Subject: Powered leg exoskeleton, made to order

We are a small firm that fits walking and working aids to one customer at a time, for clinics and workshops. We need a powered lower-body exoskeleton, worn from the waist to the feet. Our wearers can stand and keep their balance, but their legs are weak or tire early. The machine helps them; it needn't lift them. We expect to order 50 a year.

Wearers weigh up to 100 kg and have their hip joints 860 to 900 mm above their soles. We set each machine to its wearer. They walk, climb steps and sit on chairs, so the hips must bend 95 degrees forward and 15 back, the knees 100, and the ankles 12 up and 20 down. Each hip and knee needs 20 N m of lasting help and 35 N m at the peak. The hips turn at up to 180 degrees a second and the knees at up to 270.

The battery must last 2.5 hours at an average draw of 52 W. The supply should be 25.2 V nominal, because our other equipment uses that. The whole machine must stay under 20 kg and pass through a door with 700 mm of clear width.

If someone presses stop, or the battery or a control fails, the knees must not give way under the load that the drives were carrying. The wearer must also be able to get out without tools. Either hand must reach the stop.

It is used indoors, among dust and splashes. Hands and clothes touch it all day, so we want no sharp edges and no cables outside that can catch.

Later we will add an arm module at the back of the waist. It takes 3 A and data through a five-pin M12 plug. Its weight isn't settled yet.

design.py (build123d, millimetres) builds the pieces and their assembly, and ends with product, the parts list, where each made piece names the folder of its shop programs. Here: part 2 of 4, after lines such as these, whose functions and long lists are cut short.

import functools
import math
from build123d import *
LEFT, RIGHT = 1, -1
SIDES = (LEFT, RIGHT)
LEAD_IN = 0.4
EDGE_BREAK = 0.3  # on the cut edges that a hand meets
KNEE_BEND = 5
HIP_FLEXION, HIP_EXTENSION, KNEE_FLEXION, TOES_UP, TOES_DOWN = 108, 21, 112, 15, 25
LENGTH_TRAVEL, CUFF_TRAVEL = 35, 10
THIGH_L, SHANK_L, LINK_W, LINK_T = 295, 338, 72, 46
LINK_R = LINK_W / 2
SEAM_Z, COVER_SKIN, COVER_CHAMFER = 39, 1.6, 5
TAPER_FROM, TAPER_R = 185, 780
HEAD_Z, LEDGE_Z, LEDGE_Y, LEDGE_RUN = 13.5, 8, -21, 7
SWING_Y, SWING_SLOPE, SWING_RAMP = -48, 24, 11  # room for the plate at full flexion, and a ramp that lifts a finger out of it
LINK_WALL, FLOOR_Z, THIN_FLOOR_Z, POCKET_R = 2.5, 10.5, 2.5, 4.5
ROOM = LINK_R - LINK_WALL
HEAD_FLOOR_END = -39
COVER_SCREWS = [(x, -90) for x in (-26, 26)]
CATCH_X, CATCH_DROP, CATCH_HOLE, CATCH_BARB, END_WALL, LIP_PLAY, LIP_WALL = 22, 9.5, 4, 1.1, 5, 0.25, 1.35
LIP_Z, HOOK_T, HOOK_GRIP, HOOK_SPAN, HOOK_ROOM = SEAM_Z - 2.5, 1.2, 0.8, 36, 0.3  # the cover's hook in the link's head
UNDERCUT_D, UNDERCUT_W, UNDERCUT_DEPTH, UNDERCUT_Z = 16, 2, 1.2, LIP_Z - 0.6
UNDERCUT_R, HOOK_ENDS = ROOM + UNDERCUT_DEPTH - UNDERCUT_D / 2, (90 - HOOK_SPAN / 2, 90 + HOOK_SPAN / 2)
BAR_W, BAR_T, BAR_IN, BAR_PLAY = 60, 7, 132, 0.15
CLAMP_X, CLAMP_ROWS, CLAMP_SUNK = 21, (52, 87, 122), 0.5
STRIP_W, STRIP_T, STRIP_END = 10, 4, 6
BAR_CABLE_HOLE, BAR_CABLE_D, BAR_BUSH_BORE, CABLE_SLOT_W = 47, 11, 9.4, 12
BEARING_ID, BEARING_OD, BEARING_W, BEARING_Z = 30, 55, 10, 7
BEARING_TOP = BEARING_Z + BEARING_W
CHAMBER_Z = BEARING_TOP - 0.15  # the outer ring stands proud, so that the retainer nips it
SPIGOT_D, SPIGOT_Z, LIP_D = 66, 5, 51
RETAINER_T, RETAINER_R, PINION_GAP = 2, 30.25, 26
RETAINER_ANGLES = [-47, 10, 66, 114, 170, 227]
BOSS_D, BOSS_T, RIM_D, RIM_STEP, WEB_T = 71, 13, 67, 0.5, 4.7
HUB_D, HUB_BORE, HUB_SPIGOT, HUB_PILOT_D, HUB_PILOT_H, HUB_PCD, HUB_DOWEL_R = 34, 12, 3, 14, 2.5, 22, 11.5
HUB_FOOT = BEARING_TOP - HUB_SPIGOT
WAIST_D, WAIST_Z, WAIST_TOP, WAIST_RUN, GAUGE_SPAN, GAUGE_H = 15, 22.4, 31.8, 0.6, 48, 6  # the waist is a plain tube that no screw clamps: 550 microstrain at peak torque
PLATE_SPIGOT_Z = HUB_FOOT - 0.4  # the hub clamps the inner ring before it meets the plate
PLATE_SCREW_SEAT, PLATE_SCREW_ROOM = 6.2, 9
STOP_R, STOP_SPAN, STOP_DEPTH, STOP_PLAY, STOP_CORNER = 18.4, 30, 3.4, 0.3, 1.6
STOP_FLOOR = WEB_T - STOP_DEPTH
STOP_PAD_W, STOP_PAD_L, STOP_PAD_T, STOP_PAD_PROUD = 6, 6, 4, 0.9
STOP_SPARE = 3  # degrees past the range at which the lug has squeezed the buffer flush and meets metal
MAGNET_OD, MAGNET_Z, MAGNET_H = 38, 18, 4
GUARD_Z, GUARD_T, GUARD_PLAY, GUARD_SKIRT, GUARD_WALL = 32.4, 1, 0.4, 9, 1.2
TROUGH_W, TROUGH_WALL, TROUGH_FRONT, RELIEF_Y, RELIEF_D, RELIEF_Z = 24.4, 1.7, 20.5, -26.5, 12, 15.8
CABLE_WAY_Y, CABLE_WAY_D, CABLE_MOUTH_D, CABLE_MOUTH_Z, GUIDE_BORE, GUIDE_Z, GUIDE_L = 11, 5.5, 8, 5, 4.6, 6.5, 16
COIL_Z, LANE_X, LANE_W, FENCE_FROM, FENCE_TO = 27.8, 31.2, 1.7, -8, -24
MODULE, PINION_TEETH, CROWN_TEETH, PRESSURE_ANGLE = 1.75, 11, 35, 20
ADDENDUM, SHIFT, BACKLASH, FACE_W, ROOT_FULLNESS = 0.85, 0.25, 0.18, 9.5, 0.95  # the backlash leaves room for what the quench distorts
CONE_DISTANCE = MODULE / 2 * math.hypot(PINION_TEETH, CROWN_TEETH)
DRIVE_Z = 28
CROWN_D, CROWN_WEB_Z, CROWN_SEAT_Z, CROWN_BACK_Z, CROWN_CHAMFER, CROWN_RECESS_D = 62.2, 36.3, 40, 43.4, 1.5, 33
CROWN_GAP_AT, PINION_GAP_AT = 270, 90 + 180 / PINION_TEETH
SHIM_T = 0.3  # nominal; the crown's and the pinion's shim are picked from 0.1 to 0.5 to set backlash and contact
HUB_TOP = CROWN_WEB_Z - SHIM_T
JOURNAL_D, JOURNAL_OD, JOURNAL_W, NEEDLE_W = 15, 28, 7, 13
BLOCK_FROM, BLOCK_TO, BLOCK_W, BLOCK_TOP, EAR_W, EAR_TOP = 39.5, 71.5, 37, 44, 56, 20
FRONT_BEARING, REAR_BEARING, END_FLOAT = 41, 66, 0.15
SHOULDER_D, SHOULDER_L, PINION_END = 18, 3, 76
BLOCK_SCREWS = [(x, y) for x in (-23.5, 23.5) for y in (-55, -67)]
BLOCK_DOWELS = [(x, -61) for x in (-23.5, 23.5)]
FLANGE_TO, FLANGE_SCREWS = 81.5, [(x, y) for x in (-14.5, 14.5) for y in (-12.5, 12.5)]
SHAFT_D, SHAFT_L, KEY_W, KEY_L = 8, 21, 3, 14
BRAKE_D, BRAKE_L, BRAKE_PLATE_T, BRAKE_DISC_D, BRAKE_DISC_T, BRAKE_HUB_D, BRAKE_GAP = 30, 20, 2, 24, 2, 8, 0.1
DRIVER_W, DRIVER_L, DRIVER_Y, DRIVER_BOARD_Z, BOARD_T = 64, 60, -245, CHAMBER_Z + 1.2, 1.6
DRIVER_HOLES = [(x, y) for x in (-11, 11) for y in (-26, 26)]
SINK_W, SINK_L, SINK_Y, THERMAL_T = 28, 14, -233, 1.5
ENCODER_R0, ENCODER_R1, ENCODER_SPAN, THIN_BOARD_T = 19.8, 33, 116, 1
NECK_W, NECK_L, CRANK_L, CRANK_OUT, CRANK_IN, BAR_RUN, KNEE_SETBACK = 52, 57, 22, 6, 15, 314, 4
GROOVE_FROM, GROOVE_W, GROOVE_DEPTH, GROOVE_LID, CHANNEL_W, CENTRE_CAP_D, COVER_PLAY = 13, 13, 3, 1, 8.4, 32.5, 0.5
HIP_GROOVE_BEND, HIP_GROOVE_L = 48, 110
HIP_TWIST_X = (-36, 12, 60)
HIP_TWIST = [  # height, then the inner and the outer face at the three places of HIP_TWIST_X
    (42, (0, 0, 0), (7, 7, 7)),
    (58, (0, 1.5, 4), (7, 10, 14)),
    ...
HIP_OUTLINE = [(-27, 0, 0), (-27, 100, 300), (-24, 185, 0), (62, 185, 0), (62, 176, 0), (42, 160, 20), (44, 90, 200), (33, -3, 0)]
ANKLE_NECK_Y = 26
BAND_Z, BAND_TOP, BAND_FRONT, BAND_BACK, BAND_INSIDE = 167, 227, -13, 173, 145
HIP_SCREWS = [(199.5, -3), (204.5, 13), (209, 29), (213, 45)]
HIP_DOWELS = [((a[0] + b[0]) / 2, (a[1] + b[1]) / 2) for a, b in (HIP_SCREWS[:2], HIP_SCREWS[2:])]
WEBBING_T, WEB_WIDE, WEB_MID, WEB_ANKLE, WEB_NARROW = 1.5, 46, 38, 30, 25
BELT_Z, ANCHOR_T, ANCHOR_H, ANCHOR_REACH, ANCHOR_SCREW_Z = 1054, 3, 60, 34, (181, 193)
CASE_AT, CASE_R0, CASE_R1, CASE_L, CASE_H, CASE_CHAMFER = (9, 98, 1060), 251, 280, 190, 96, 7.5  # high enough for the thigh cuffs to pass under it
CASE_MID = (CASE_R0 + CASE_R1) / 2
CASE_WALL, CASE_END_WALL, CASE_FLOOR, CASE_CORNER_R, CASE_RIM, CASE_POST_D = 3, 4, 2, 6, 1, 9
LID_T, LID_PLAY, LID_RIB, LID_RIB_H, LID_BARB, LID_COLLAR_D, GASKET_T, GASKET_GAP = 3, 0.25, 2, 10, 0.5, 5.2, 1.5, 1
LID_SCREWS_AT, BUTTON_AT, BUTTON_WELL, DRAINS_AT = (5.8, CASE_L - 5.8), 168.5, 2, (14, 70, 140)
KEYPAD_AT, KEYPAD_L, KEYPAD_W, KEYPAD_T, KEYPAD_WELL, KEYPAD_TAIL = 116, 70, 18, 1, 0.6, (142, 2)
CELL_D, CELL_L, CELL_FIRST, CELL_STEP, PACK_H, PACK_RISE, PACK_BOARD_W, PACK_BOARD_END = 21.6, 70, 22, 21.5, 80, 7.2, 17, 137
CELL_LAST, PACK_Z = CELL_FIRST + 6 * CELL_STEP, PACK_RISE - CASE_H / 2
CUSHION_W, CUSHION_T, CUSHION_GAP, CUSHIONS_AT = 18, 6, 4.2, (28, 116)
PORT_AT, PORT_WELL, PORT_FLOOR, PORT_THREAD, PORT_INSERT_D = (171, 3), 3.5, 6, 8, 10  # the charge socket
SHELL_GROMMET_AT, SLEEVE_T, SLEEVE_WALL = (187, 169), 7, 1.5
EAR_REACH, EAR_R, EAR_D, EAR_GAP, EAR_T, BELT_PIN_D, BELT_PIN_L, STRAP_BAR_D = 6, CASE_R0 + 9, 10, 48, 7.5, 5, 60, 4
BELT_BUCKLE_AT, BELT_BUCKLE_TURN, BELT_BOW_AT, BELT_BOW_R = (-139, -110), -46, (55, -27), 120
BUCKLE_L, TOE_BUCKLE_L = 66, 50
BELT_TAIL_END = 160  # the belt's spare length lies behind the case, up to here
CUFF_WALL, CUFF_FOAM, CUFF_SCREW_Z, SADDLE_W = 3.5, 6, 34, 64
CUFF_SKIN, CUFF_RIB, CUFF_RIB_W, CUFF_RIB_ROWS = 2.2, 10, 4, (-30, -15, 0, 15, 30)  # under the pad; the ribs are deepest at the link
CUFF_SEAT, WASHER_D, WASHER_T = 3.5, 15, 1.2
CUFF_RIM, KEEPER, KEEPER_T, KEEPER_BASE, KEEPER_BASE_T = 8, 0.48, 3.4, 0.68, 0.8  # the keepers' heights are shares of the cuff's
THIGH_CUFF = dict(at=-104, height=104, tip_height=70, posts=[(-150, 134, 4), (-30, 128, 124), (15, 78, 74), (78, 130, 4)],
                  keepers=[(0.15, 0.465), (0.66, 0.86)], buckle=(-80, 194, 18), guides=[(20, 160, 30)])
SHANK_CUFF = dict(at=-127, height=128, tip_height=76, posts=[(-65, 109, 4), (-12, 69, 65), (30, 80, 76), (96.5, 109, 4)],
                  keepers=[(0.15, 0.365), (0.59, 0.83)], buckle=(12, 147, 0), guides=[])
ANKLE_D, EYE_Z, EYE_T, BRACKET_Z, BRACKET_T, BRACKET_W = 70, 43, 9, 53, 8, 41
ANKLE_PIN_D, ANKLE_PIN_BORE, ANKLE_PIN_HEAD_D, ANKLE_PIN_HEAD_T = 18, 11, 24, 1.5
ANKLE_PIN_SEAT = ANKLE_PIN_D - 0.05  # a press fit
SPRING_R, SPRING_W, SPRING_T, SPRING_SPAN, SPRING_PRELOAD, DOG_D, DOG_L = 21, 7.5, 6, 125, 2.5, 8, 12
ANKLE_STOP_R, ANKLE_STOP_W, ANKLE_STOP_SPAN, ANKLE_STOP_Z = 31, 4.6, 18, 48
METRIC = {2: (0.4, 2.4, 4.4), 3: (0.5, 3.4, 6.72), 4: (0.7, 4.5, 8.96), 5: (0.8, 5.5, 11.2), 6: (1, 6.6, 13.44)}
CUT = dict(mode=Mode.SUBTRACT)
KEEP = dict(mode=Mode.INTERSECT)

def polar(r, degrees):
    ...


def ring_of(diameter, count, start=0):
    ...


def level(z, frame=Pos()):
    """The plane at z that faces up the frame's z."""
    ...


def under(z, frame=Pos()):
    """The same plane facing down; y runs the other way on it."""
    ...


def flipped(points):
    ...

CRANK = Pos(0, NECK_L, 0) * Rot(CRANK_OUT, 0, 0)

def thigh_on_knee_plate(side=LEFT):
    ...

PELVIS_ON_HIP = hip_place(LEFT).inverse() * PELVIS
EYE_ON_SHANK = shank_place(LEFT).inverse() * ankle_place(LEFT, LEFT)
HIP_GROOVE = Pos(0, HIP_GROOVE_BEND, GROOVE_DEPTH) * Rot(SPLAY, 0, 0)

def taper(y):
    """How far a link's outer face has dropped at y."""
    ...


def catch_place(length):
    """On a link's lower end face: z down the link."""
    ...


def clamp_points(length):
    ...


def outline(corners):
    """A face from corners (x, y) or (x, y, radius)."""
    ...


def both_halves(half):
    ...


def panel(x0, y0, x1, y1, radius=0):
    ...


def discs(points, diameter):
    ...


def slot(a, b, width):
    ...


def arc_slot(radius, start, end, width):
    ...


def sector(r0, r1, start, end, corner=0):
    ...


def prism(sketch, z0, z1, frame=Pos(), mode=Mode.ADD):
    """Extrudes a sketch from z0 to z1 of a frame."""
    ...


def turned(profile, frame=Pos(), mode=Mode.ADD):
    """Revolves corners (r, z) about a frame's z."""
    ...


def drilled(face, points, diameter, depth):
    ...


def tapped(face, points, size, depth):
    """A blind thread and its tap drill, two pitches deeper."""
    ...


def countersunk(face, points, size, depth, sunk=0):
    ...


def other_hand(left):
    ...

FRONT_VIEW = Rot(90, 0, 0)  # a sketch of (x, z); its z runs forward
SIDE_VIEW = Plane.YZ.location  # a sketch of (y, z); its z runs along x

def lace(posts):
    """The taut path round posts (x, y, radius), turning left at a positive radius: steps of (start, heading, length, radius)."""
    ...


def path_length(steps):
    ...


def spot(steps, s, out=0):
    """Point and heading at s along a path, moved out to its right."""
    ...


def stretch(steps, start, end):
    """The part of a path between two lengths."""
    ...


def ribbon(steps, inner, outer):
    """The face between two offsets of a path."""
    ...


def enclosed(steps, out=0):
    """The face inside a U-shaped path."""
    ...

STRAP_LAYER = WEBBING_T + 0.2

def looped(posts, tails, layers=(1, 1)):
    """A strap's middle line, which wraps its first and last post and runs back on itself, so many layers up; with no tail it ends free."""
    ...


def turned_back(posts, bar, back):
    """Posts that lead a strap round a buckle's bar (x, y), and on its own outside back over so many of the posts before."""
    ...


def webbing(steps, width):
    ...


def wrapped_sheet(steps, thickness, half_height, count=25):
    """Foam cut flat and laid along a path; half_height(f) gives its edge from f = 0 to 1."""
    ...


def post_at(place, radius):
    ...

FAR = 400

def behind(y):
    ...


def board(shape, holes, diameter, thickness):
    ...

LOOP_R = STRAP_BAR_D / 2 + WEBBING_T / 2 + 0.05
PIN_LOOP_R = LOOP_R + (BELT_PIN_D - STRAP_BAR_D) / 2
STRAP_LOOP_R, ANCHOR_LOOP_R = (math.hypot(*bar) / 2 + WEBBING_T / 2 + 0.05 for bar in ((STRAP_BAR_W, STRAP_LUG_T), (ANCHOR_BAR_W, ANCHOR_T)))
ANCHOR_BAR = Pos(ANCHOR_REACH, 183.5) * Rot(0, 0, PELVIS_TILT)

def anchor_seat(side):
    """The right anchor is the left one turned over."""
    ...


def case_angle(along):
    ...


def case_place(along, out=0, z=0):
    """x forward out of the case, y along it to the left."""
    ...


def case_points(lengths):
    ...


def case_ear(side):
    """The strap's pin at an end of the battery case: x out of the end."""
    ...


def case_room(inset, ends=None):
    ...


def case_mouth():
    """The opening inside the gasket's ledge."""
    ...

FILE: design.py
def make_lid_gasket():
    """Closed-cell foam on the case's ledge; the lid squeezes it by a third"""
    with BuildPart() as gasket:
        with BuildSketch():
            add(case_room(CASE_RIM + 0.1))
            add(case_mouth(), **CUT)
            add(discs(case_points(LID_SCREWS_AT), LID_COLLAR_D + 0.2), **CUT)
        extrude(amount=GASKET_T)
    return gasket.part


KEYPAD = case_place(KEYPAD_AT, -1)


def keypad_plan(play=0):
    return panel(-KEYPAD_W / 2 - play, -KEYPAD_L / 2 - play, KEYPAD_W / 2 + play, KEYPAD_L / 2 + play, 2 + play)


def make_keypad():
    """Keys for power (a long press), start and mode, and lamps for armed, fault and charge; it seals the slot of its own tail"""
    rows = [k * KEYPAD_L / 3.5 for k in (-1, 0, 1)]
    with BuildPart() as keypad:
        prism(keypad_plan(), 0, KEYPAD_T)
        prism(discs([(0, y + 3) for y in rows], 10), KEYPAD_T, KEYPAD_T + 0.4)
        prism(discs([(0, y - 7) for y in rows], 2.5), KEYPAD_T, KEYPAD_T + 0.2)
    return keypad.part


PACK_END = case_place(CELL_LAST) * Pos(0, CELL_D / 2)  # y out of the pack's left end


def make_battery():
    """Seven 21700 cells in series under their protection board, with the plugs on the left end."""
    with BuildPart() as pack:
        prism(discs(case_points(CELL_FIRST + k * CELL_STEP for k in range(7)), CELL_D), PACK_Z, PACK_Z + CELL_L)
        for z0, z1 in ((0, 8), (CELL_L - 8, CELL_L + 2)):
            prism(arc_slot(CASE_MID, case_angle(CELL_FIRST), case_angle(CELL_LAST), CELL_D + 1), PACK_Z + z0, PACK_Z + z1)
        prism(sector(CASE_MID - PACK_BOARD_W / 2, CASE_MID + PACK_BOARD_W / 2, case_angle(CELL_FIRST - 5), case_angle(PACK_BOARD_END), 2), PACK_Z + CELL_L + 2, PACK_Z + PACK_H)
        prism(panel(-5, -3, 5, 2), -22, 2, PACK_END)
    return pack.part


def make_battery_cushion():
    """On top of the pack; the lid squeezes it by three tenths"""
    with BuildPart() as cushion:
        prism(panel(-CUSHION_W / 2 + 1, -CUSHION_W / 2, CUSHION_W / 2 - 1, CUSHION_W / 2, 2), 0, CUSHION_T)
    return cushion.part


def make_port_insert():
    """Melted in from outside; the charge socket screws into it"""
    return tube(PORT_THREAD, PORT_INSERT_D, -PORT_FLOOR, 0)


def make_charge_socket():
    """For a 29.4 V, 2 A charger with a 5.5 x 2.1 plug"""
    with BuildPart() as socket:
        turned([(0, -13), (3.25, -13), (3.25, -8), (PORT_THREAD / 2, -8), (PORT_THREAD / 2, 0), (5, 0), (5, 2), (2.8, 2), (2.8, -7), (1, -7), (1, 1), (0, 1)])
    return socket.part


def make_stop_button():
    """Its mushroom head stands 9 above the lid for a palm; a slap latches both contacts open, and only a twist lets them close"""
    with BuildPart() as button:
        turned([(0, -24), (5, -24), (5, -12), (6, -12), (6, 0), (7.5, 0), (7.5, 1.5), (4, 1.5), (4, 5), (12, 5), (12, 10, 2), (0, 11)])
        drilled(level(11), ring_of(26, 12), 3.2, 6)
    return button.part


def buckle_frame(length, web, way):
    """One end of a side-release buckle, with the bar for its strap; z across the webbing."""
    thick = web / 4
    prism(panel(way * (length / 2 - 7), -thick * 0.35, way * (length / 2 + 3), thick * 0.35, thick / 4), -web / 2 - 6, web / 2 + 6)
    prism(panel(way * (length / 2 - 5), -thick, way * length, thick), -web / 2 - 1, web / 2 + 1, **CUT)
    prism(discs([(way * length / 2, 0)], STRAP_BAR_D), -web / 2 - 1, web / 2 + 1)


def buckle_socket(length, web):
    thick, half, mouth = web / 4, web / 2 + 6, length / 5
    with BuildPart() as socket:
        prism(panel(5 - length / 2, -half, mouth, half, 3), -thick / 2, thick / 2, FRONT_VIEW)
        prism(panel(9 - length / 2, 2 - half, length, half - 2), 1.2 - thick / 2, thick / 2 - 1.2, FRONT_VIEW, **CUT)
        prism(discs([(-length / 12, way * (half + web / 12)) for way in SIDES], web / 1.9), -thick, thick, FRONT_VIEW, **CUT)
        buckle_frame(length, web, -1)
    return socket.part


def buckle_tongue(length, web):
    thick, half, mouth = web / 4, web / 2 + 6, length / 5
    with BuildPart() as tongue:
        prism(panel(mouth, -half, length / 2 - 5, half, 1), -thick / 2, thick / 2, FRONT_VIEW)
        for z0, z1 in ((2.3 - half, 6 - half), (-2.5, 2.5), (half - 6, half - 2.3)):
            prism(panel(-length / 4, 1.4 - thick / 2, mouth + 1, thick / 2 - 1.4), z0, z1)
        buckle_frame(length, web, 1)
    return tongue.part


def make_buckle_socket():
    return buckle_socket(BUCKLE_L, WEB_MID)


def make_buckle_tongue():
    return buckle_tongue(BUCKLE_L, WEB_MID)


def make_toe_buckle_socket():
    return buckle_socket(TOE_BUCKLE_L, WEB_NARROW)


def make_toe_buckle_tongue():
    return buckle_tongue(TOE_BUCKLE_L, WEB_NARROW)


def make_strap_slider():
    with BuildPart() as slider:
        prism(panel(-15, -3.5, 15, 3.5, 2.5), -WEB_MID / 2 - 5, WEB_MID / 2 + 5)
        prism(panel(-20, -STRAP_LAYER, 20, STRAP_LAYER), -WEB_MID / 2 - 0.5, WEB_MID / 2 + 0.5, **CUT)
        for way in SIDES:
            prism(panel(way * 2.5, -5, way * 10, 5), -WEB_MID / 2 - 0.5, WEB_MID / 2 + 0.5, **CUT)
    return slider.part


BELT = Pos(0, 0, BELT_Z)
CASE = Pos(*CASE_AT)
BELT_BUCKLE = BELT * Pos(*BELT_BUCKLE_AT) * Rot(0, 0, BELT_BUCKLE_TURN)


def anchor_post(side):
    return post_at(anchor_seat(side) * ANCHOR_BAR * Pos(0, 0, ANCHOR_T / 2), ANCHOR_LOOP_R)


BELT_POSTS = [post_at(CASE * case_ear(LEFT), PIN_LOOP_R), (*BELT_BOW_AT, BELT_BOW_R), anchor_post(LEFT)]
BELT_STRAP = looped(BELT_POSTS, (22, 14))
BELT_SLEEVE = stretch(lace(BELT_POSTS), 34, path_length(lace(BELT_POSTS)) - 20)
ANCHOR_STRAP = looped([anchor_post(RIGHT), post_at(BELT_BUCKLE * Pos(-BUCKLE_L / 2, 0), LOOP_R)], (20, 28), (1, 3))


def buckle_strap_path():
    """Sewn round the case's pin and threaded through the tongue, from where its spare length runs back behind the case."""
    pin, inside = CASE * case_ear(RIGHT), CASE_R0 - WEBBING_T / 2 - 0.25
    corner = CASE * case_place(0, CASE_R0 + CASE_CORNER_R - 0.15 - CASE_MID) * Pos(0, CASE_CORNER_R)
    tail = [post_at(CASE * Pos(*polar(inside + 0.1, case_angle(BELT_TAIL_END))), 0), post_at(CASE, -inside), post_at(corner, CASE_CORNER_R + WEBBING_T / 2 + 0.1)]
    return looped([*tail, post_at(BELT_BUCKLE * Pos(BUCKLE_L / 2, 0), LOOP_R), post_at(pin, PIN_LOOP_R)], (0, 14))


BUCKLE_STRAP = buckle_strap_path()


def make_belt_strap():
    return webbing(BELT_STRAP, WEB_WIDE)


def make_belt_sleeve():
    """Sewn inside the left strap; the battery's cables lie in it"""
    with BuildPart() as sleeve:
        extrude(ribbon(BELT_SLEEVE, -SLEEVE_T - WEBBING_T / 2, -WEBBING_T / 2), amount=WEB_MID / 2, both=True)
        extrude(ribbon(BELT_SLEEVE, SLEEVE_WALL - SLEEVE_T - WEBBING_T / 2, 0), amount=WEB_MID / 2 - 6, both=True, **CUT)
    return sleeve.part


def make_buckle_strap():
    return webbing(BUCKLE_STRAP, WEB_MID)


def make_anchor_strap():
    return webbing(ANCHOR_STRAP, WEB_MID)


# ---------------------------------------------------------------- Cuffs

def cuff_path(cuff):
    """The shell's outer face, from the front tip round to the rear one."""
    return lace(cuff["posts"])


def cuff_reach(cuff):
    steps = cuff_path(cuff)
    return min(spot(steps, s)[0][1] for s in (0, path_length(steps)))


def cuff_half_height(cuff, y):
    crest = 0.25 * cuff_reach(cuff)
    fall = max(y - crest, 0) / (cuff_reach(cuff) - crest)
    return cuff["height"] / 2 - (cuff["height"] - cuff["tip_height"]) / 2 * fall ** 2


def cuff_lining(cuff, depth):
    """The path so deep inside the ribs' crests."""
    first, *bows, last = [(x, y, r - CUFF_WALL - depth) for x, y, r in cuff["posts"]]
    return lace([first, *[(x, y + CUFF_RIB - 3, r - 3) for x, y, r in bows], last])


def cuff_shell(cuff):
    steps, reach = cuff_path(cuff), cuff_reach(cuff)
    whole, crest, half, tip = path_length(steps), 0.25 * reach, cuff["height"] / 2, cuff["tip_height"] / 2
    screws = [(0, -CUFF_SCREW_Z), (0, CUFF_SCREW_Z)]
    with BuildPart() as shell:
        extrude(ribbon(steps, -CUFF_WALL, 0), amount=half + 1, both=True)
        with BuildSketch(Plane.YZ) as view:
            with BuildLine():
                Polyline((crest, half), (-5, half), (-5, -half), (crest, -half))
                for way in SIDES:
                    TangentArc((crest, way * half), (reach - 0.5, way * tip), tangent=(1, 0))
                Line((reach - 0.5, tip), (reach - 0.5, -tip))
            make_face()
            fillet(view.vertices().group_by(Axis.X)[-1], 12)
        extrude(amount=FAR, both=True, **KEEP)
        # Under the pad the wall is thinner than at the rim
        rim = [(-5, half - CUFF_RIM), (2 * crest, half - CUFF_RIM - 2), (reach - CUFF_RIM - 10, tip - 2)]
        with BuildPart(mode=Mode.SUBTRACT):
            extrude(ribbon(steps, -CUFF_WALL - 1, -CUFF_SKIN), amount=half, both=True)
            prism(outline(rim + [(y, -z) for y, z in rim[::-1]]), -FAR, FAR, SIDE_VIEW, **KEEP)
        # Raised keepers, through which the strap runs
        for start, end in cuff["keepers"]:
            keeper = stretch(steps, start * whole, end * whole)
            extrude(ribbon(keeper, -1, KEEPER_BASE_T), amount=cuff["height"] * KEEPER_BASE / 2, both=True)
            extrude(ribbon(keeper, -1, KEEPER_T), amount=cuff["height"] * KEEPER / 2, both=True)
        extrude(ribbon(steps, 0, WEBBING_T + 0.5), amount=WEB_MID / 2 + 0.25, both=True, **CUT)
        # Ribs under the pad, which carry the drive's torque to the link
        with BuildSketch(mode=Mode.PRIVATE) as crescent:
            add(enclosed(steps, -1))
            add(enclosed(cuff_lining(cuff, 0)), **CUT)
            add(behind(reach - CUFF_RIM - 10), **CUT)
        for row in CUFF_RIB_ROWS:
            prism(crescent.sketch, row - CUFF_RIB_W / 2, row + CUFF_RIB_W / 2)
        # Behind the link: ribs from keeper to keeper, and saddles with sunk slots
        (_, front), (rear, _) = cuff["keepers"]
        rib = ribbon(stretch(steps, front * whole - 3, rear * whole + 3), -1, KEEPER_T - 0.4)
        for way in SIDES:
            prism(rib, way * (WEB_MID / 2 + 1), way * (CUFF_SCREW_Z + 1))
            prism(panel(-SADDLE_W / 2, 0, SADDLE_W / 2, SADDLE_W) - enclosed(steps, -1), way * (WEB_MID / 2 + 1), way * (CUFF_SCREW_Z + 15))
        for _, z in screws:
            for width, floor in ((METRIC[5][1], -1), (WASHER_D + 0.6, CUFF_SEAT)):
                prism(slot((0, z - CUFF_TRAVEL / 2 + 0.25), (0, z + CUFF_TRAVEL / 2 - 0.25), width), -floor, -20, FRONT_VIEW, **CUT)
    return shell.part


def cuff_pad_path(cuff):
    steps = cuff_lining(cuff, CUFF_FOAM / 2)
    return stretch(steps, CUFF_RIM, path_length(steps) - CUFF_RIM)


def cuff_pad_edge(cuff):
    steps = cuff_pad_path(cuff)
    whole = path_length(steps)
    return lambda f: cuff_half_height(cuff, spot(steps, f * whole)[0][1]) - CUFF_RIM - 9 * math.exp(-min(f, 1 - f) * whole / 7)


def cuff_buckle(cuff):
    x, y, turn = cuff["buckle"]
    return Pos(x, y) * Rot(0, 0, turn + 180)


def cuff_strap_posts(cuff):
    """From the buckle's tongue round the cuff to its socket, and back as far as the rear wing."""
    posts = [(x, y, r + WEBBING_T / 2) for x, y, r in cuff["posts"] + cuff["guides"]]
    front, rear = (post_at(cuff_buckle(cuff) * Pos(way * BUCKLE_L / 2, 0), LOOP_R) for way in SIDES)
    return turned_back([front, *posts], rear[:2], 3 + len(cuff["guides"]))


def cuff_strap_path(cuff):
    """Sewn at the front. At the rear it runs back through the slider, and its spare length lies on the wing up to the keeper."""
    steps = looped(cuff_strap_posts(cuff), (20, 0))
    return stretch(steps, 0, path_length(steps[:-3]) + (1 - cuff["keepers"][1][1]) * path_length(cuff_path(cuff)) - 4)


def cuff_slider(cuff):
    """On the straight behind the rear tip, round both layers."""
    (x, y), heading = spot(lace(cuff_strap_posts(cuff)[4:6]), 20, STRAP_LAYER / 2)
    return Pos(x, y) * Rot(0, 0, math.degrees(heading))


def make_thigh_cuff():
    return cuff_shell(THIGH_CUFF)


def make_shank_cuff():
    return cuff_shell(SHANK_CUFF)


def make_thigh_pad():
    return wrapped_sheet(cuff_pad_path(THIGH_CUFF), CUFF_FOAM, cuff_pad_edge(THIGH_CUFF), 41)


def make_shank_pad():
    return wrapped_sheet(cuff_pad_path(SHANK_CUFF), CUFF_FOAM, cuff_pad_edge(SHANK_CUFF), 41)


def make_thigh_strap():
    return webbing(cuff_strap_path(THIGH_CUFF), WEB_MID)


def make_shank_strap():
    return webbing(cuff_strap_path(SHANK_CUFF), WEB_MID)


# ---------------------------------------------------------------- Links

def link_plan(length, inset=0, end=0, corner=0):
    half = LINK_R - inset
    with BuildSketch() as plan:
        add(outline([(-half, 0), (-half, end - length, corner), (half, end - length, corner), (half, 0)]))
        Circle(half)
    return plan.sketch


def below_taper(top):
    """Side view of all that lies under a link's outer face, or under a face parallel to it."""
    end = -SHANK_L - 10
    with BuildSketch() as view:
        with BuildLine():
            Polyline((-TAPER_FROM, top), (LINK_W, top), (LINK_W, -10), (end, -10), (end, top - taper(end)))
            TangentArc((-TAPER_FROM, top), (end, top - taper(end)), tangent=(-1, 0))
        make_face()
    return view.sketch


def cuff_screws(cuff):
    """In the upper ends of the cuff's slots: the cuff stands at its lowest."""
    return [(0, cuff["at"] + CUFF_TRAVEL / 2 + way * CUFF_SCREW_Z) for way in SIDES]


DRIVER_SCREWS = [(x, DRIVER_Y + y) for x, y in DRIVER_HOLES]
RETAINER_SCREWS = [polar(RETAINER_R, a) for a in RETAINER_ANGLES]


def swing_edge(flexes):
    """x along the edge that the plate above comes up to at full flexion."""
    return Pos(flexes * LINK_R, SWING_Y) * Rot(0, 0, -flexes * SWING_SLOPE)


def stop_lug():
    """Its outer corners are round."""
    with BuildSketch() as lug:
        add(sector(STOP_R, SPIGOT_D / 2, 270 - STOP_SPAN / 2, 270 + STOP_SPAN / 2))
        fillet(lug.vertices().sort_by(Axis.Y)[:2], STOP_CORNER)
    return lug.sketch

def link_body(length, cuff, flexes, cable_x, brake_l=0):
    """A left link's channel; flexes is the way in x to which the plate above swings, cable_x the line of the cable in the bar below."""
    rail, bar_top = BAR_W / 2 + BAR_PLAY / 2, BAR_IN + 1 - length
    posts = [(x, y - brake_l) for x, y in DRIVER_SCREWS]
    with BuildPart() as body:
        prism(link_plan(length), 0, LINK_T)
        prism(below_taper(SEAM_Z), -LINK_W, LINK_W, SIDE_VIEW, **KEEP)
        # The head is thinned for the boss of the plate above
        prism(outline([(LINK_W, 0), (LINK_W, HEAD_Z), (LEDGE_Y, HEAD_Z), (LEDGE_Y - LEDGE_RUN, LEDGE_Z), (LEDGE_Y - LEDGE_RUN, 0)]), -LINK_W, LINK_W, SIDE_VIEW, **CUT)
        prism(discs([(0, 0)], BOSS_D + 1.5), 0, HEAD_Z, **CUT)
        prism(panel(-LINK_W, 0, LINK_W, LINK_W), 0, LEDGE_Z, swing_edge(flexes), **CUT)
        prism(outline([(0, 0), (0, LEDGE_Z), (-SWING_RAMP, 0)]), -LINK_W, LINK_W, swing_edge(flexes) * SIDE_VIEW, **CUT)
        prism(discs([(0, 0)], SPIGOT_D), SPIGOT_Z, HEAD_Z)
        prism(panel(-rail, -length - 10, rail, bar_top, 5), 0, BAR_T, **CUT)
        # Gear chamber and motor bay
        prism(link_plan(length, LINK_WALL, END_WALL, POCKET_R), CHAMBER_Z, LINK_T, **CUT)
        with BuildSketch(level(FLOOR_Z)):
            add(panel(-ROOM, END_WALL - length, ROOM, HEAD_FLOOR_END, POCKET_R))
            add(panel(-14.5, posts[1][1] + 4, 14.5, SINK_Y - brake_l - SINK_L / 2 - 1, 3), **CUT)
            for x, y in posts[::2]:
                add(discs([(x, y)], 6), **CUT)
        extrude(amount=CHAMBER_Z - FLOOR_Z, **CUT)
        prism(discs(posts, 6), CHAMBER_Z, DRIVER_BOARD_Z)
        for way in SIDES:
            prism(panel(way * 6, bar_top + 4, way * ROOM, COVER_SCREWS[0][1] - 7, POCKET_R), THIN_FLOOR_Z, FLOOR_Z, **CUT)
            prism(slot((way * CLAMP_X, CLAMP_ROWS[0] - LENGTH_TRAVEL + 0.2 - length), (way * CLAMP_X, CLAMP_ROWS[-1] - 0.2 - length), 4.4), 0, FLOOR_Z, **CUT)
        prism(slot((cable_x, BAR_CABLE_HOLE - LENGTH_TRAVEL - length), (cable_x, BAR_CABLE_HOLE - length), CABLE_SLOT_W), 0, FLOOR_Z, **CUT)
        # Output bearing's seat, 55 H7, and the threads
        turned([(0, 0), (LIP_D / 2, 0), (LIP_D / 2, BEARING_Z), (BEARING_OD / 2, BEARING_Z), (BEARING_OD / 2, CHAMBER_Z - LEAD_IN),
                (BEARING_OD / 2 + LEAD_IN, CHAMBER_Z), (0, CHAMBER_Z)], **CUT)
        drilled(level(CHAMBER_Z), RETAINER_SCREWS, 3, CHAMBER_Z)
        tapped(level(FLOOR_Z), BLOCK_SCREWS, 4, 7.5)
        drilled(level(FLOOR_Z), BLOCK_DOWELS, 3.98, 6)
        tapped(level(DRIVER_BOARD_Z), posts, 3, 7.2)
        drilled(level(FLOOR_Z), cuff_screws(cuff), 5, FLOOR_Z)
        countersunk(under(0), flipped(COVER_SCREWS), 3, FLOOR_Z)
        drilled(Plane(catch_place(length)), both_halves([(CATCH_X, 0)]), CATCH_HOLE, END_WALL)
        # Undercut for the cover's hook
        prism(arc_slot(UNDERCUT_R, *HOOK_ENDS, UNDERCUT_D), UNDERCUT_Z, UNDERCUT_Z + UNDERCUT_W, **CUT)
        # Room under the pinion's teeth, and the stop lug, which runs in the plate's slot
        prism(discs([(0, RELIEF_Y)], RELIEF_D), RELIEF_Z, CHAMBER_Z, **CUT)
        prism(stop_lug(), STOP_FLOOR + STOP_PLAY, SPIGOT_Z)
    return body.part


@functools.cache
def make_thigh_body_left():
    return link_body(THIGH_L, THIGH_CUFF, -1, KNEE_SETBACK)


def make_thigh_body_right():
    return other_hand(make_thigh_body_left())


@functools.cache
def make_shank_body_left():
    return link_body(SHANK_L, SHANK_CUFF, 1, 0, BRAKE_L)


def make_shank_body_right():
    return other_hand(make_shank_body_left())


def cover_block(length, inset, top, bevel):
    with BuildPart() as block:
        prism(link_plan(length, inset, inset), 0, LINK_T + 1)
        prism(below_taper(top), -LINK_W, LINK_W, SIDE_VIEW, **KEEP)
        rim = [e for e in block.edges() if min((e @ f).Z for f in (0, 1)) > 1 and (e @ 0.5).Y > inset + 1 - length and abs((e @ 0).Y + TAPER_FROM) + abs((e @ 1).Y + TAPER_FROM) > 0.1]
        chamfer(rim, bevel)
    return block.part


def link_cover(length):
    inside, arm = LINK_T - COVER_SKIN, -END_WALL - LIP_PLAY
    with BuildPart() as cover:
        add(cover_block(length, 0, LINK_T, COVER_CHAMFER))
        prism(below_taper(SEAM_Z), -LINK_W, LINK_W, SIDE_VIEW, **CUT)
        # Lip, posts and the room inside
        with BuildPart(mode=Mode.PRIVATE) as lip:
            prism(link_plan(length, LINK_WALL + LIP_PLAY, END_WALL + LIP_PLAY, POCKET_R), 0, LINK_T)
            prism(below_taper(SEAM_Z + 1), -LINK_W, LINK_W, SIDE_VIEW, **KEEP)
            prism(below_taper(LIP_Z), -LINK_W, LINK_W, SIDE_VIEW, **CUT)
        add(lip.part)
        add(cover_block(length - END_WALL + LINK_WALL, LINK_WALL + LIP_PLAY + LIP_WALL, inside, 2), **CUT)
        prism(discs(COVER_SCREWS, 8), FLOOR_Z, inside + 0.5)
        drilled(under(FLOOR_Z), flipped(COVER_SCREWS), 4, 7)
        # A hook holds the head down over the gears; behind it the lip is relieved, to pass the crown wheel as the hook slides in
        prism(sector(ROOM - LIP_WALL, ROOM + HOOK_GRIP, *HOOK_ENDS), LIP_Z, LIP_Z + HOOK_T)
        chamfer(cover.edges().sort_by_distance((0, ROOM + HOOK_GRIP, LIP_Z + HOOK_T))[0], EDGE_BREAK)
        prism(discs([(0, HOOK_ROOM)], 2 * (ROOM - LIP_PLAY - LIP_WALL)) & behind(ROOM / 2), LIP_Z, inside - 2, **CUT)
        # Two catches snap into the end wall; a pin through their holes frees them
        barb = outline([(-1.6, arm), (1.6, CATCH_BARB - END_WALL), (1.6, arm)])
        for x in (-CATCH_X, CATCH_X):
            prism(panel(x - 4, -2.5, x + 4, CATCH_DROP, 1), arm - LIP_WALL, arm, catch_place(length))
            prism(barb, x - 1.1, x + 1.1, catch_place(length) * SIDE_VIEW)
    return cover.part


def make_thigh_cover():
    return link_cover(THIGH_L)


def make_shank_cover():
    return link_cover(SHANK_L)


def make_clamp_strip():
    """Inside the link; three screws pull the bar against the floor"""
    with BuildPart() as strip:
        prism(panel(-STRIP_W / 2, CLAMP_ROWS[0] - STRIP_END, STRIP_W / 2, CLAMP_ROWS[-1] + STRIP_END, 3), 0, STRIP_T)
        drilled(level(STRIP_T), [(0, row) for row in CLAMP_ROWS], 4, STRIP_T)
    return strip.part


# ---------------------------------------------------------------- Offset plates

HUB_SCREWS, PLATE_SCREWS = ring_of(HUB_PCD, 6), [polar(HUB_PCD / 2, a) for a in (30, 150, 210, 330)]
CROWN_DOWEL, PLATE_DOWEL, CABLE_WAY = (0, HUB_DOWEL_R), (0, -HUB_DOWEL_R), (0, CABLE_WAY_Y)
HIP_SWING = (270 - HIP_FLEXION, 270 + HIP_EXTENSION)  # where the middle of the link's stop lug runs in a left plate
KNEE_SWING = (270 + STOP_SPARE, 270 + STOP_SPARE + KNEE_FLEXION)  # the lug meets metal when the links stand in line, so that no drive bends a knee backward


def arc_degrees(length, radius):
    return math.degrees(length / radius)


STOP_PAD_R = STOP_R - STOP_PLAY + STOP_PAD_W / 2


def stop_ends(swing):
    """Where the lug's flanks meet metal."""
    return swing[0] - STOP_SPAN / 2 - STOP_SPARE, swing[1] + STOP_SPAN / 2 + STOP_SPARE


def stop_pad_places(swing):
    """On the faces of both buffers, with y into the buffer."""
    return [Rot(0, 0, angle) * Pos(STOP_PAD_R, 0) * Rot(0, 0, turn) * Pos(0, -STOP_PAD_PROUD) for angle, turn in zip(stop_ends(swing), (180, 0))]


def stop_pad_plan():
    with BuildSketch() as plan:
        add(slot((0, -STOP_PAD_L), (0, STOP_PAD_L - STOP_PAD_W / 2), STOP_PAD_W))
        add(behind(0), **KEEP)
    return plan.sketch


def stop_slot(swing):
    """With a pocket for a buffer in each end"""
    with BuildSketch() as track:
        add(sector(STOP_R - STOP_PLAY, SPIGOT_D / 2 + STOP_PLAY, *stop_ends(swing)))
        fillet(track.vertices().sort_by_distance((0, 0, 0))[2:], STOP_CORNER)
        add([place * stop_pad_plan() for place in stop_pad_places(swing)])
    return track.sketch


def output_boss(swing):
    """The cup round the link's bearing."""
    r, c = BEARING_ID / 2, LEAD_IN
    prism(discs([(0, 0)], BOSS_D), 0, BAR_T)
    prism(discs([(0, 0)], BOSS_D - 2 * RIM_STEP), BAR_T, BOSS_T)
    # Spigot for the inner ring, the hub's screws and the cable's way between them
    prism(discs([(0, 0)], RIM_D), WEB_T, BOSS_T, **CUT)
    turned([(0, WEB_T), (r + 3, WEB_T), (r + 3, BEARING_Z), (r, BEARING_Z), (r, PLATE_SPIGOT_Z - c), (r - c, PLATE_SPIGOT_Z), (0, PLATE_SPIGOT_Z)])
    top = level(PLATE_SPIGOT_Z)
    drilled(top, PLATE_SCREWS, METRIC[5][1], PLATE_SPIGOT_Z)
    drilled(top, [CABLE_WAY], CABLE_WAY_D, PLATE_SPIGOT_Z)
    drilled(top, [PLATE_DOWEL], 2.98, 5)
    drilled(under(0), flipped(PLATE_SCREWS), PLATE_SCREW_ROOM, PLATE_SCREW_SEAT)
    drilled(under(0), flipped([CABLE_WAY]), CABLE_MOUTH_D, CABLE_MOUTH_Z)
    prism(stop_slot(swing), STOP_FLOOR, WEB_T, **CUT)
    prism(discs([(0, 0)], CENTRE_CAP_D), -1, GROOVE_LID, **CUT)


def hip_plate_twist():
    """The arm, which turns from the flat of the boss to the curl of the band."""
    with BuildPart() as arm:
        for y, inner, outer in HIP_TWIST:
            with BuildSketch(Plane((0, y, 0), (1, 0, 0), (0, -1, 0))):
                with BuildLine():
                    for a, m, b in (inner, outer):
                        Bezier((HIP_TWIST_X[0], a), (HIP_TWIST_X[1], 2 * m - (a + b) / 2), (HIP_TWIST_X[2], b))
                    for k in (0, 2):
                        Line((HIP_TWIST_X[k], inner[k]), (HIP_TWIST_X[k], outer[k]))
                make_face()
        loft()
    return arm.part


@functools.cache
def hip_plate_blank():
    with BuildPart() as blank:
        add(hip_plate_twist())
        prism(panel(HIP_TWIST_X[0], -BOSS_D, HIP_TWIST_X[2], HIP_TWIST[0][0]), 0, BAR_T)
        with BuildSketch(level(-10)) as view:
            add(outline(HIP_OUTLINE))
            Circle(BOSS_D / 2)
            fillet(view.vertices().sort_by_distance((HIP_OUTLINE[0][0], 23, 0))[0], 12)
        extrude(amount=60, **KEEP)
        split(bisect_by=level(BAND_Z, PELVIS_ON_HIP), keep=Keep.BOTTOM)
    return blank.part


def hip_groove(width, lift=0, short=0):
    """The cable's groove in a hip plate, with its floor moved by lift."""
    bend, end = HIP_GROOVE_BEND, (HIP_GROOVE * Pos(0, HIP_GROOVE_L - short)).position
    with BuildPart() as groove:
        prism(slot((0, GROOVE_FROM), (0, FAR), width), -5, 40)
        prism(outline([(-20, -10), (-20, GROOVE_DEPTH + lift), (bend, GROOVE_DEPTH + lift), (end.Y, end.Z + lift), (end.Y + 3, -10)]), -20, 20, SIDE_VIEW, **KEEP)
        prism(slot((0, -FAR), (0, HIP_GROOVE_L - short - GROOVE_W / 2 - 1), width + 0.001), -40, 40, HIP_GROOVE, **KEEP)
    return groove.part


@functools.cache
def make_hip_plate_left():
    with BuildPart() as plate:
        add(hip_plate_blank())
        output_boss(HIP_SWING)
        add(hip_groove(GROOVE_W), **CUT)
        tapped(level(BAND_Z, PELVIS_ON_HIP), HIP_SCREWS, 6, 14)
        drilled(level(BAND_Z, PELVIS_ON_HIP), HIP_DOWELS, 3.98, 6)
    return plate.part


def make_hip_plate_right():
    return other_hand(make_hip_plate_left())


def make_hip_cable_cover():
    """Flush in the groove of either hip plate, up to the shell's wing."""
    with BuildPart() as cover:
        add(hip_groove(GROOVE_W - COVER_PLAY, 0, 16))
        top = (HIP_GROOVE * Pos(0, HIP_GROOVE_L)).position
        drop = GROOVE_DEPTH
        prism(outline([(-20, 0), (HIP_GROOVE_BEND, 0), (top.Y, top.Z - drop), (top.Y, 40), (-20, 40)]), -20, 20, SIDE_VIEW, **KEEP)
        prism(discs([(0, 0)], CENTRE_CAP_D - COVER_PLAY), 0, GROOVE_LID)
        prism(outline([(-20, GROOVE_LID), (HIP_GROOVE_BEND, GROOVE_LID), (top.Y, top.Z - drop + GROOVE_LID), (top.Y, 40), (-20, 40)]),
              -CHANNEL_W / 2, CHANNEL_W / 2, SIDE_VIEW, **CUT)
    return cover.part


def knee_plate_path():
    """Side view of the inner face, from below the boss to the top of the bar."""
    top = thigh_on_knee_plate() * Pos(0, BAR_IN - THIGH_L + 5)
    return [(p.position.Y, p.position.Z) for p in (Pos(0, -BOSS_D), CRANK, CRANK * Pos(0, CRANK_L), top)]


def knee_layer(z0, z1):
    """Side view of the layer between two depths under the knee plate's inner face."""
    slopes = [0, CRANK_OUT, CRANK_OUT - CRANK_IN]
    def at(depth):
        corners = []
        for (y, z), a, b in zip(knee_plate_path(), slopes[:1] + slopes, slopes + slopes[-1:]):
            dy, dz = polar(depth / math.cos(math.radians(a - b) / 2), 90 + (a + b) / 2)
            corners.append((y + dy, z + dz))
        return corners
    return outline(at(z0) + at(z1)[::-1])


def knee_groove(width, z0, z1, short=0):
    with BuildPart() as groove:
        prism(knee_layer(z0, z1), -20, 20, SIDE_VIEW)
        prism(slot((0, GROOVE_FROM), (0, FAR), width), -60, 20, **KEEP)
        prism(slot((KNEE_SETBACK, -2 * FAR), (KNEE_SETBACK, BAR_CABLE_HOLE - THIGH_L - short), width + 0.001), -40, 40, thigh_on_knee_plate(), **KEEP)
    return groove.part


@functools.cache
def make_knee_plate_left():
    bar, crank_top = thigh_on_knee_plate(), knee_plate_path()[2][0]
    front, rear = -KNEE_SETBACK - BAR_W / 2, NECK_W / 2
    with BuildPart() as plate:
        prism(knee_layer(0, BAR_T), -BOSS_D, BOSS_D, SIDE_VIEW)
        with BuildSketch(level(-60)) as view:
            add(outline([(-rear, 0), (-rear, NECK_L - 12, 40), (front, crank_top + 4, 40), (front, FAR), (rear, FAR), (rear, 0)]))
            Circle(BOSS_D / 2)
            fillet(view.vertices().filter_by_position(Axis.Y, 20, 28), 12)
        extrude(amount=80, **KEEP)
        prism(panel(-BAR_W / 2 - 0.001, -2 * FAR, BAR_W / 2 + 0.001, BAR_IN - THIGH_L, 6) + panel(-60, -2 * FAR, 60, -THIGH_L), -40, 40, bar, **KEEP)
        output_boss(KNEE_SWING)
        add(knee_groove(GROOVE_W, -1, GROOVE_DEPTH), **CUT)
        countersunk(under(0, bar), flipped(clamp_points(THIGH_L)), 4, BAR_T, CLAMP_SUNK)
        drilled(level(BAR_T, bar), [(KNEE_SETBACK, BAR_CABLE_HOLE - THIGH_L)], BAR_CABLE_D, BAR_T)
    return plate.part


def make_knee_plate_right():
    return other_hand(make_knee_plate_left())


def make_knee_cable_cover():
    with BuildPart() as cover:
        add(knee_groove(GROOVE_W - COVER_PLAY, 0, GROOVE_DEPTH - 0.2, 1))
        prism(discs([(0, 0)], CENTRE_CAP_D - COVER_PLAY), 0, GROOVE_LID)
        add(knee_groove(CHANNEL_W, GROOVE_LID, GROOVE_DEPTH + 1), **CUT)
    return cover.part


ANKLE_SWING = (270 - (TOES_UP - KNEE_BEND), 270 + TOES_DOWN + KNEE_BEND)  # where the middle of the bracket's stop lug runs in a left eye
SPRING_ANGLES, SPRING_FLOOR, SPRING_GROOVE_W = (270 - SPRING_SPAN, 270 + SPRING_SPAN), EYE_Z + EYE_T - SPRING_T, SPRING_W + 2
ANKLE_CABLE_WAY = [(0, BAR_CABLE_HOLE - SHANK_L, BAR_T - 3), (-4, -SHANK_L - 1, BAR_T - 3), (-7.6, -SHANK_L - 43, 12.2)]  # its floor


@functools.cache
def make_ankle_bar_left():
    eye, neck_top = EYE_ON_SHANK, -SHANK_L - 1
    chord = math.sqrt((ANKLE_D / 2) ** 2 - ANKLE_NECK_Y ** 2)
    with BuildPart() as bar:
        prism(outline([(-BAR_W / 2, neck_top), (BAR_W / 2, neck_top), (BAR_W / 2, BAR_IN - SHANK_L, 6), (-BAR_W / 2, BAR_IN - SHANK_L, 6)]), 0, BAR_T)
        with BuildSketch(Plane((0, neck_top, BAR_T / 2), (1, 0, 0), (0, -1, 0))):
            Rectangle(BAR_W, BAR_T)
        with BuildSketch(Plane(eye * Pos(0, ANKLE_NECK_Y, EYE_Z + EYE_T / 2) * Rot(90, 0, 0))):
            Rectangle(2 * chord, EYE_T)
        loft(ruled=True)
        prism(discs([(0, 0)], ANKLE_D) - behind(ANKLE_NECK_Y), EYE_Z, EYE_Z + EYE_T, eye)
        countersunk(under(0), flipped(clamp_points(SHANK_L)), 4, BAR_T, CLAMP_SUNK)
        # Seat of the ankle pin, the springs' groove, stop slot and cable way
        top = level(EYE_Z + EYE_T, eye)
        drilled(top, [(0, 0)], ANKLE_PIN_SEAT, EYE_T)
        drilled(under(EYE_Z, eye), [(0, 0)], ANKLE_PIN_HEAD_D + 0.5, ANKLE_PIN_HEAD_T)
        prism(arc_slot(SPRING_R, *SPRING_ANGLES, SPRING_GROOVE_W), SPRING_FLOOR, EYE_Z + EYE_T, eye, **CUT)
        drilled(top, CAP_SCREWS, 7, EYE_T)
        spare = ANKLE_STOP_SPAN / 2 - arc_degrees(0.2, ANKLE_STOP_R)
        prism(arc_slot(ANKLE_STOP_R, ANKLE_SWING[0] - spare, ANKLE_SWING[1] + spare, ANKLE_STOP_W + 0.4), ANKLE_STOP_Z - 0.4, EYE_Z + EYE_T, eye, **CUT)
        with BuildPart(**CUT):
            (xa, ya, za), (_, yb, zb), (xc, yc, zc) = ANKLE_CABLE_WAY
            prism(slot((xa, ya), (xc, yc), 3.2), 0, 30)
            prism(outline([(0, za), (yb, zb), (2 * yc - yb, 2 * zc - zb), (2 * yc - yb, 30), (0, 30)]), -BAR_W, BAR_W, SIDE_VIEW, **KEEP)
    return bar.part


def make_ankle_bar_right():
    return other_hand(make_ankle_bar_left())


# ---------------------------------------------------------------- Joint drive, four alike

def bevel_gear(teeth):
    """Pitch cone, tip cone and the lowest working cone of the pinion or the crown, in radians."""
    mate, shift = (CROWN_TEETH, SHIFT) if teeth == PINION_TEETH else (PINION_TEETH, -SHIFT)
    pitch = math.atan2(teeth, mate)
    base = math.asin(math.sin(pitch) * math.cos(math.radians(PRESSURE_ANGLE)))
    tip, foot = (pitch + math.atan(h * MODULE / CONE_DISTANCE) for h in (ADDENDUM + shift, shift - ADDENDUM))
    return dict(pitch=pitch, base=base, tip=tip, foot=max(foot, base + 1e-4), shift=shift)


def tooth_gap(teeth):
    """Half a gap on the back cone's tangent plane, as (across, up): a spherical involute flank, and the bottom of its round root."""
    g = bevel_gear(teeth)
    def roll(cone):
        return math.acos(math.cos(cone) / math.cos(g["base"])) / math.sin(g["base"]) - math.acos(math.tan(g["base"]) / math.tan(cone))
    half = (math.pi / 2 - 2 * g["shift"] * math.tan(math.radians(PRESSURE_ANGLE)) + BACKLASH / 2 / MODULE) / teeth
    def point(share):
        cone = g["foot"] + (g["tip"] + 0.012 - g["foot"]) * share
        turn = half + roll(cone) - roll(g["pitch"])
        ray = Vector(math.sin(cone) * math.cos(turn), math.sin(cone) * math.sin(turn), math.cos(cone)).rotate(Axis.Y, -math.degrees(g["pitch"]))
        return ray.Y / ray.Z * CONE_DISTANCE, ray.X / ray.Z * CONE_DISTANCE
    (x0, y0), (x1, y1) = point(0), point(0.001)
    lean = math.atan2(x1 - x0, y1 - y0)
    return [point(k / 5) for k in range(6)], y0 - ROOT_FULLNESS * x0 * (1 - math.sin(lean)) / math.cos(lean)


def gap_plane(teeth, scale=1):
    """The plane of tooth_gap, for a gear on z with its apex at the origin and a gap on +x."""
    pitch = bevel_gear(teeth)["pitch"]
    ray = Vector(math.sin(pitch), 0, math.cos(pitch))
    return Plane(ray * CONE_DISTANCE * scale, (0, -1, 0), ray)


def cut_teeth(teeth, start):
    flank, root = tooth_gap(teeth)
    with BuildPart(mode=Mode.PRIVATE) as gap:
        for size in (1 - (FACE_W + 1) / CONE_DISTANCE, 1.1):
            with BuildSketch(gap_plane(teeth, size)):
                with BuildLine():
                    for way in SIDES:
                        Spline(*[(way * x * size, y * size) for x, y in flank])
                    (x0, y0), (x1, y1) = flank[0], flank[-1]
                    ThreePointArc((-x0 * size, y0 * size), (0, root * size), (x0 * size, y0 * size))
                    Line((-x1 * size, y1 * size), (x1 * size, y1 * size))
                make_face()
        loft(ruled=True)
    add([Rot(0, 0, start + 360 * k / teeth) * gap.part for k in range(teeth)], **CUT)


def tip_corners(teeth):
    """(r, z) of the tooth tips at the small and the large end."""
    g = bevel_gear(teeth)
    slant = CONE_DISTANCE / math.cos(g["tip"] - g["pitch"])
    return [(slant * f * math.sin(g["tip"]), slant * f * math.cos(g["tip"])) for f in (1 - FACE_W / CONE_DISTANCE, 1)]


def crown_profile():
    """z from the apex of the pitch cones."""
    small, large = tip_corners(CROWN_TEETH)
    web, seat, back = (z - DRIVE_Z for z in (CROWN_WEB_Z, CROWN_SEAT_Z, CROWN_BACK_Z))
    r, bore = CROWN_D / 2, HUB_PILOT_D / 2 + 0.01
    return [(bore, web), (small[0], web), small, large, (r, large[1] + 3 * (r - large[0])), (r, back - CROWN_CHAMFER), (r - CROWN_CHAMFER, back),
            (CROWN_RECESS_D / 2, back), (CROWN_RECESS_D / 2, seat, 0.5), (bore, seat)]


def make_crown_gear():
    """Runs in grease above the gear guard; its flanks are eased toward both ends, so that they bear in the middle."""
    with BuildPart() as crown:
        turned(crown_profile())
        cut_teeth(CROWN_TEETH, CROWN_GAP_AT)
        seat = level(CROWN_SEAT_Z - DRIVE_Z)
        drilled(seat, HUB_SCREWS, METRIC[5][1], CROWN_SEAT_Z - CROWN_WEB_Z)
        drilled(seat, [CROWN_DOWEL], 3.1, CROWN_SEAT_Z - CROWN_WEB_Z)
    return crown.part


CLIP_AT = REAR_BEARING + JOURNAL_W + 0.2
SHOULDER_TO = FRONT_BEARING - SHIM_T


def pinion_profile():
    small, large = tip_corners(PINION_TEETH)
    r, neck, bore = JOURNAL_D / 2, JOURNAL_D / 2 - 0.3, FLANGE_TO - SHAFT_L - 2
    return [(0, small[1]), small, large, (neck, large[1] + (large[0] - neck) / 3), (neck, SHOULDER_TO - SHOULDER_L - 2), (SHOULDER_D / 2, SHOULDER_TO - SHOULDER_L),
            (SHOULDER_D / 2, SHOULDER_TO), (r, SHOULDER_TO), (r, CLIP_AT), (r - 0.35, CLIP_AT), (r - 0.35, CLIP_AT + 1.1), (r, CLIP_AT + 1.1),
            (r, PINION_END - LEAD_IN), (r - LEAD_IN, PINION_END), (SHAFT_D / 2 + 0.01, PINION_END), (SHAFT_D / 2 + 0.01, bore), (0, bore)]


def make_bevel_pinion():
    with BuildPart() as pinion:
        turned(pinion_profile())
        cut_teeth(PINION_TEETH, PINION_GAP_AT)
        prism(panel(0, -KEY_W / 2 - 0.01, SHAFT_D / 2 + 1.4, KEY_W / 2 + 0.01), PINION_END - KEY_L - 1, PINION_END, **CUT)
    return pinion.part


def hub_profile():
    """The bore is blind, so that no grease gets through."""
    r, pilot, bore, c = BEARING_ID / 2, HUB_PILOT_D / 2, HUB_BORE / 2, LEAD_IN
    top, floor = CROWN_WEB_Z + HUB_PILOT_H, WAIST_TOP + 1
    return [(0, floor), (bore, floor), (bore, HUB_FOOT), (r - c, HUB_FOOT), (r, HUB_FOOT + c), (r, BEARING_TOP), (HUB_D / 2, BEARING_TOP), (HUB_D / 2, HUB_TOP - c),
            (HUB_D / 2 - c, HUB_TOP), (pilot, HUB_TOP), (pilot, top - c), (pilot - c, top), (0, top)]


def waist_profile():
    r = WAIST_D / 2
    return [(r + WAIST_RUN, WAIST_TOP), (r, WAIST_TOP - WAIST_RUN), (r, WAIST_Z + WAIST_RUN), (r + WAIST_RUN, WAIST_Z)]


def make_output_hub():
    """A torque tube between two flanges: the plate is screwed to the lower one, the crown to the upper."""
    with BuildPart() as hub:
        turned(hub_profile())
        turned([*waist_profile(), (HUB_D, WAIST_Z), (HUB_D, WAIST_TOP)], **CUT)
        drilled(level(HUB_TOP), HUB_SCREWS, 5, HUB_TOP - WAIST_TOP)
        drilled(level(HUB_TOP), [CROWN_DOWEL], 2.98, HUB_TOP - WAIST_TOP)
        drilled(level(WAIST_Z), PLATE_SCREWS, 5, WAIST_Z - HUB_FOOT)
        drilled(level(WAIST_Z), [CABLE_WAY], CABLE_WAY_D, WAIST_Z - HUB_FOOT)
        drilled(under(HUB_FOOT), flipped([PLATE_DOWEL]), 3.02, 6)
    return hub.part


def make_crown_shim():
    with BuildPart() as shim:
        with BuildSketch():
            Circle(HUB_D / 2 - LEAD_IN)
            Circle(HUB_PILOT_D / 2 + 0.15, **CUT)
            add(discs(HUB_SCREWS, METRIC[5][1]), **CUT)
            add(discs([CROWN_DOWEL], METRIC[3][1]), **CUT)
        extrude(amount=SHIM_T)
    return shim.part


def make_gear_guard():
    """Floor, trough and rear wall of the grease chamber, bedded in silicone; the cable's coil and the encoder lie under it."""
    half, wall, side = TROUGH_W / 2, GUARD_T - BLOCK_FROM, ROOM - LIP_PLAY - LIP_WALL - GUARD_PLAY
    with BuildPart() as guard:
        prism(link_plan(BLOCK_FROM, LINK_WALL + LIP_PLAY), GUARD_Z - GUARD_SKIRT, GUARD_Z + GUARD_T)
        prism(link_plan(BLOCK_FROM + 1, LINK_WALL + LIP_PLAY + GUARD_WALL), 0, GUARD_Z, **CUT)
        prism(panel(-half - TROUGH_WALL, -BLOCK_FROM, half + TROUGH_WALL, 0) - discs([(0, 0)], MAGNET_OD + 2 * GUARD_PLAY), BEARING_TOP + GUARD_PLAY, GUARD_Z)
        prism(panel(-half - TROUGH_WALL, -BLOCK_FROM, half + TROUGH_WALL, -BEARING_OD / 2), CHAMBER_Z, GUARD_Z)
        top = LINK_T - COVER_SKIN - GUARD_PLAY
        prism(outline(both_halves([(side, GUARD_Z), (side, top - 2), (side - 2, top)])), -wall, BLOCK_FROM, FRONT_VIEW)
        prism(panel(-half, -BLOCK_FROM, half, -TROUGH_FRONT), 0, LINK_T, **CUT)
        drilled(level(LINK_T), [(0, 0)], HUB_D + 2 * GUARD_PLAY, LINK_T)
        # The coil's outer end is bedded between the skirt and one of two fences
        for way in SIDES:
            x = LANE_X - (LANE_W + GUARD_WALL) / 2
            prism(slot((way * x, FENCE_FROM), (way * x, FENCE_TO), GUARD_WALL), GUARD_Z - GUARD_SKIRT, GUARD_Z)
    return guard.part


def tube(bore, outside, z0, z1):
    with BuildPart() as part:
        turned([(bore / 2, z0), (outside / 2, z0), (outside / 2, z1), (bore / 2, z1)])
    return part.part


def make_encoder_magnet():
    return tube(HUB_D + 0.05, MAGNET_OD, MAGNET_Z, MAGNET_Z + MAGNET_H)


def make_output_bearing_inner():
    with BuildPart() as ring:
        turned([(BEARING_ID / 2, 0), (20.5, 0), (20.5, 2.5), (18, 5), (20.5, 7.5), (20.5, BEARING_W), (BEARING_ID / 2, BEARING_W)])
    return ring.part

def make_output_bearing_outer():
    """With its rollers and seals."""
    with BuildPart() as ring:
        turned([(20.55, 0.3), (22.5, 0.3), (22.5, 0), (BEARING_OD / 2, 0), (BEARING_OD / 2, BEARING_W), (22.5, BEARING_W), (22.5, BEARING_W - 0.3),
                (20.55, BEARING_W - 0.3), (20.55, 7.48), (18.07, 5), (20.55, 2.52)])
    return ring.part


def make_bearing_retainer():
    with BuildPart() as retainer:
        prism(sector(LIP_D / 2, ROOM - 0.3, PINION_GAP + 10 - 90, 270 - PINION_GAP - 10, 1.5), 0, RETAINER_T)
        drilled(level(RETAINER_T), RETAINER_SCREWS, METRIC[3][1], RETAINER_T)
    return retainer.part


def make_joint_encoder_board():
    return board(sector(ENCODER_R0, ENCODER_R1, 90 - ENCODER_SPAN / 2, 90 + ENCODER_SPAN / 2, 1), RETAINER_SCREWS[2:4], 3.2, THIN_BOARD_T)


def make_driver_board():
    return board(panel(-DRIVER_W / 2, -DRIVER_L / 2, DRIVER_W / 2, DRIVER_L / 2, 2), DRIVER_HOLES, 3.2, BOARD_T)


def make_thermal_pad():
    """The driver's screws squeeze it by a fifth."""
    with BuildPart() as pad:
        prism(panel(-SINK_W / 2, -SINK_L / 2, SINK_W / 2, SINK_L / 2, 1), 0, THERMAL_T)
    return pad.part


def make_stop_pad():
    """It takes 0.44 J of the 0.6 that the rotor brings at full speed, which keeps the gears under their peak torque."""
    with BuildPart() as pad:
        prism(stop_pad_plan(), 0, STOP_PAD_T)
    return pad.part


def make_strain_gauge():
    """Two lie opposite on the hub's waist, under silicone, and make one bridge, which reads twist and cancels side force."""
    with BuildPart() as gauge:
        prism(sector(WAIST_D / 2, WAIST_D / 2 + 0.2, -GAUGE_SPAN / 2, GAUGE_SPAN / 2), -GAUGE_H / 2, GAUGE_H / 2)
    return gauge.part
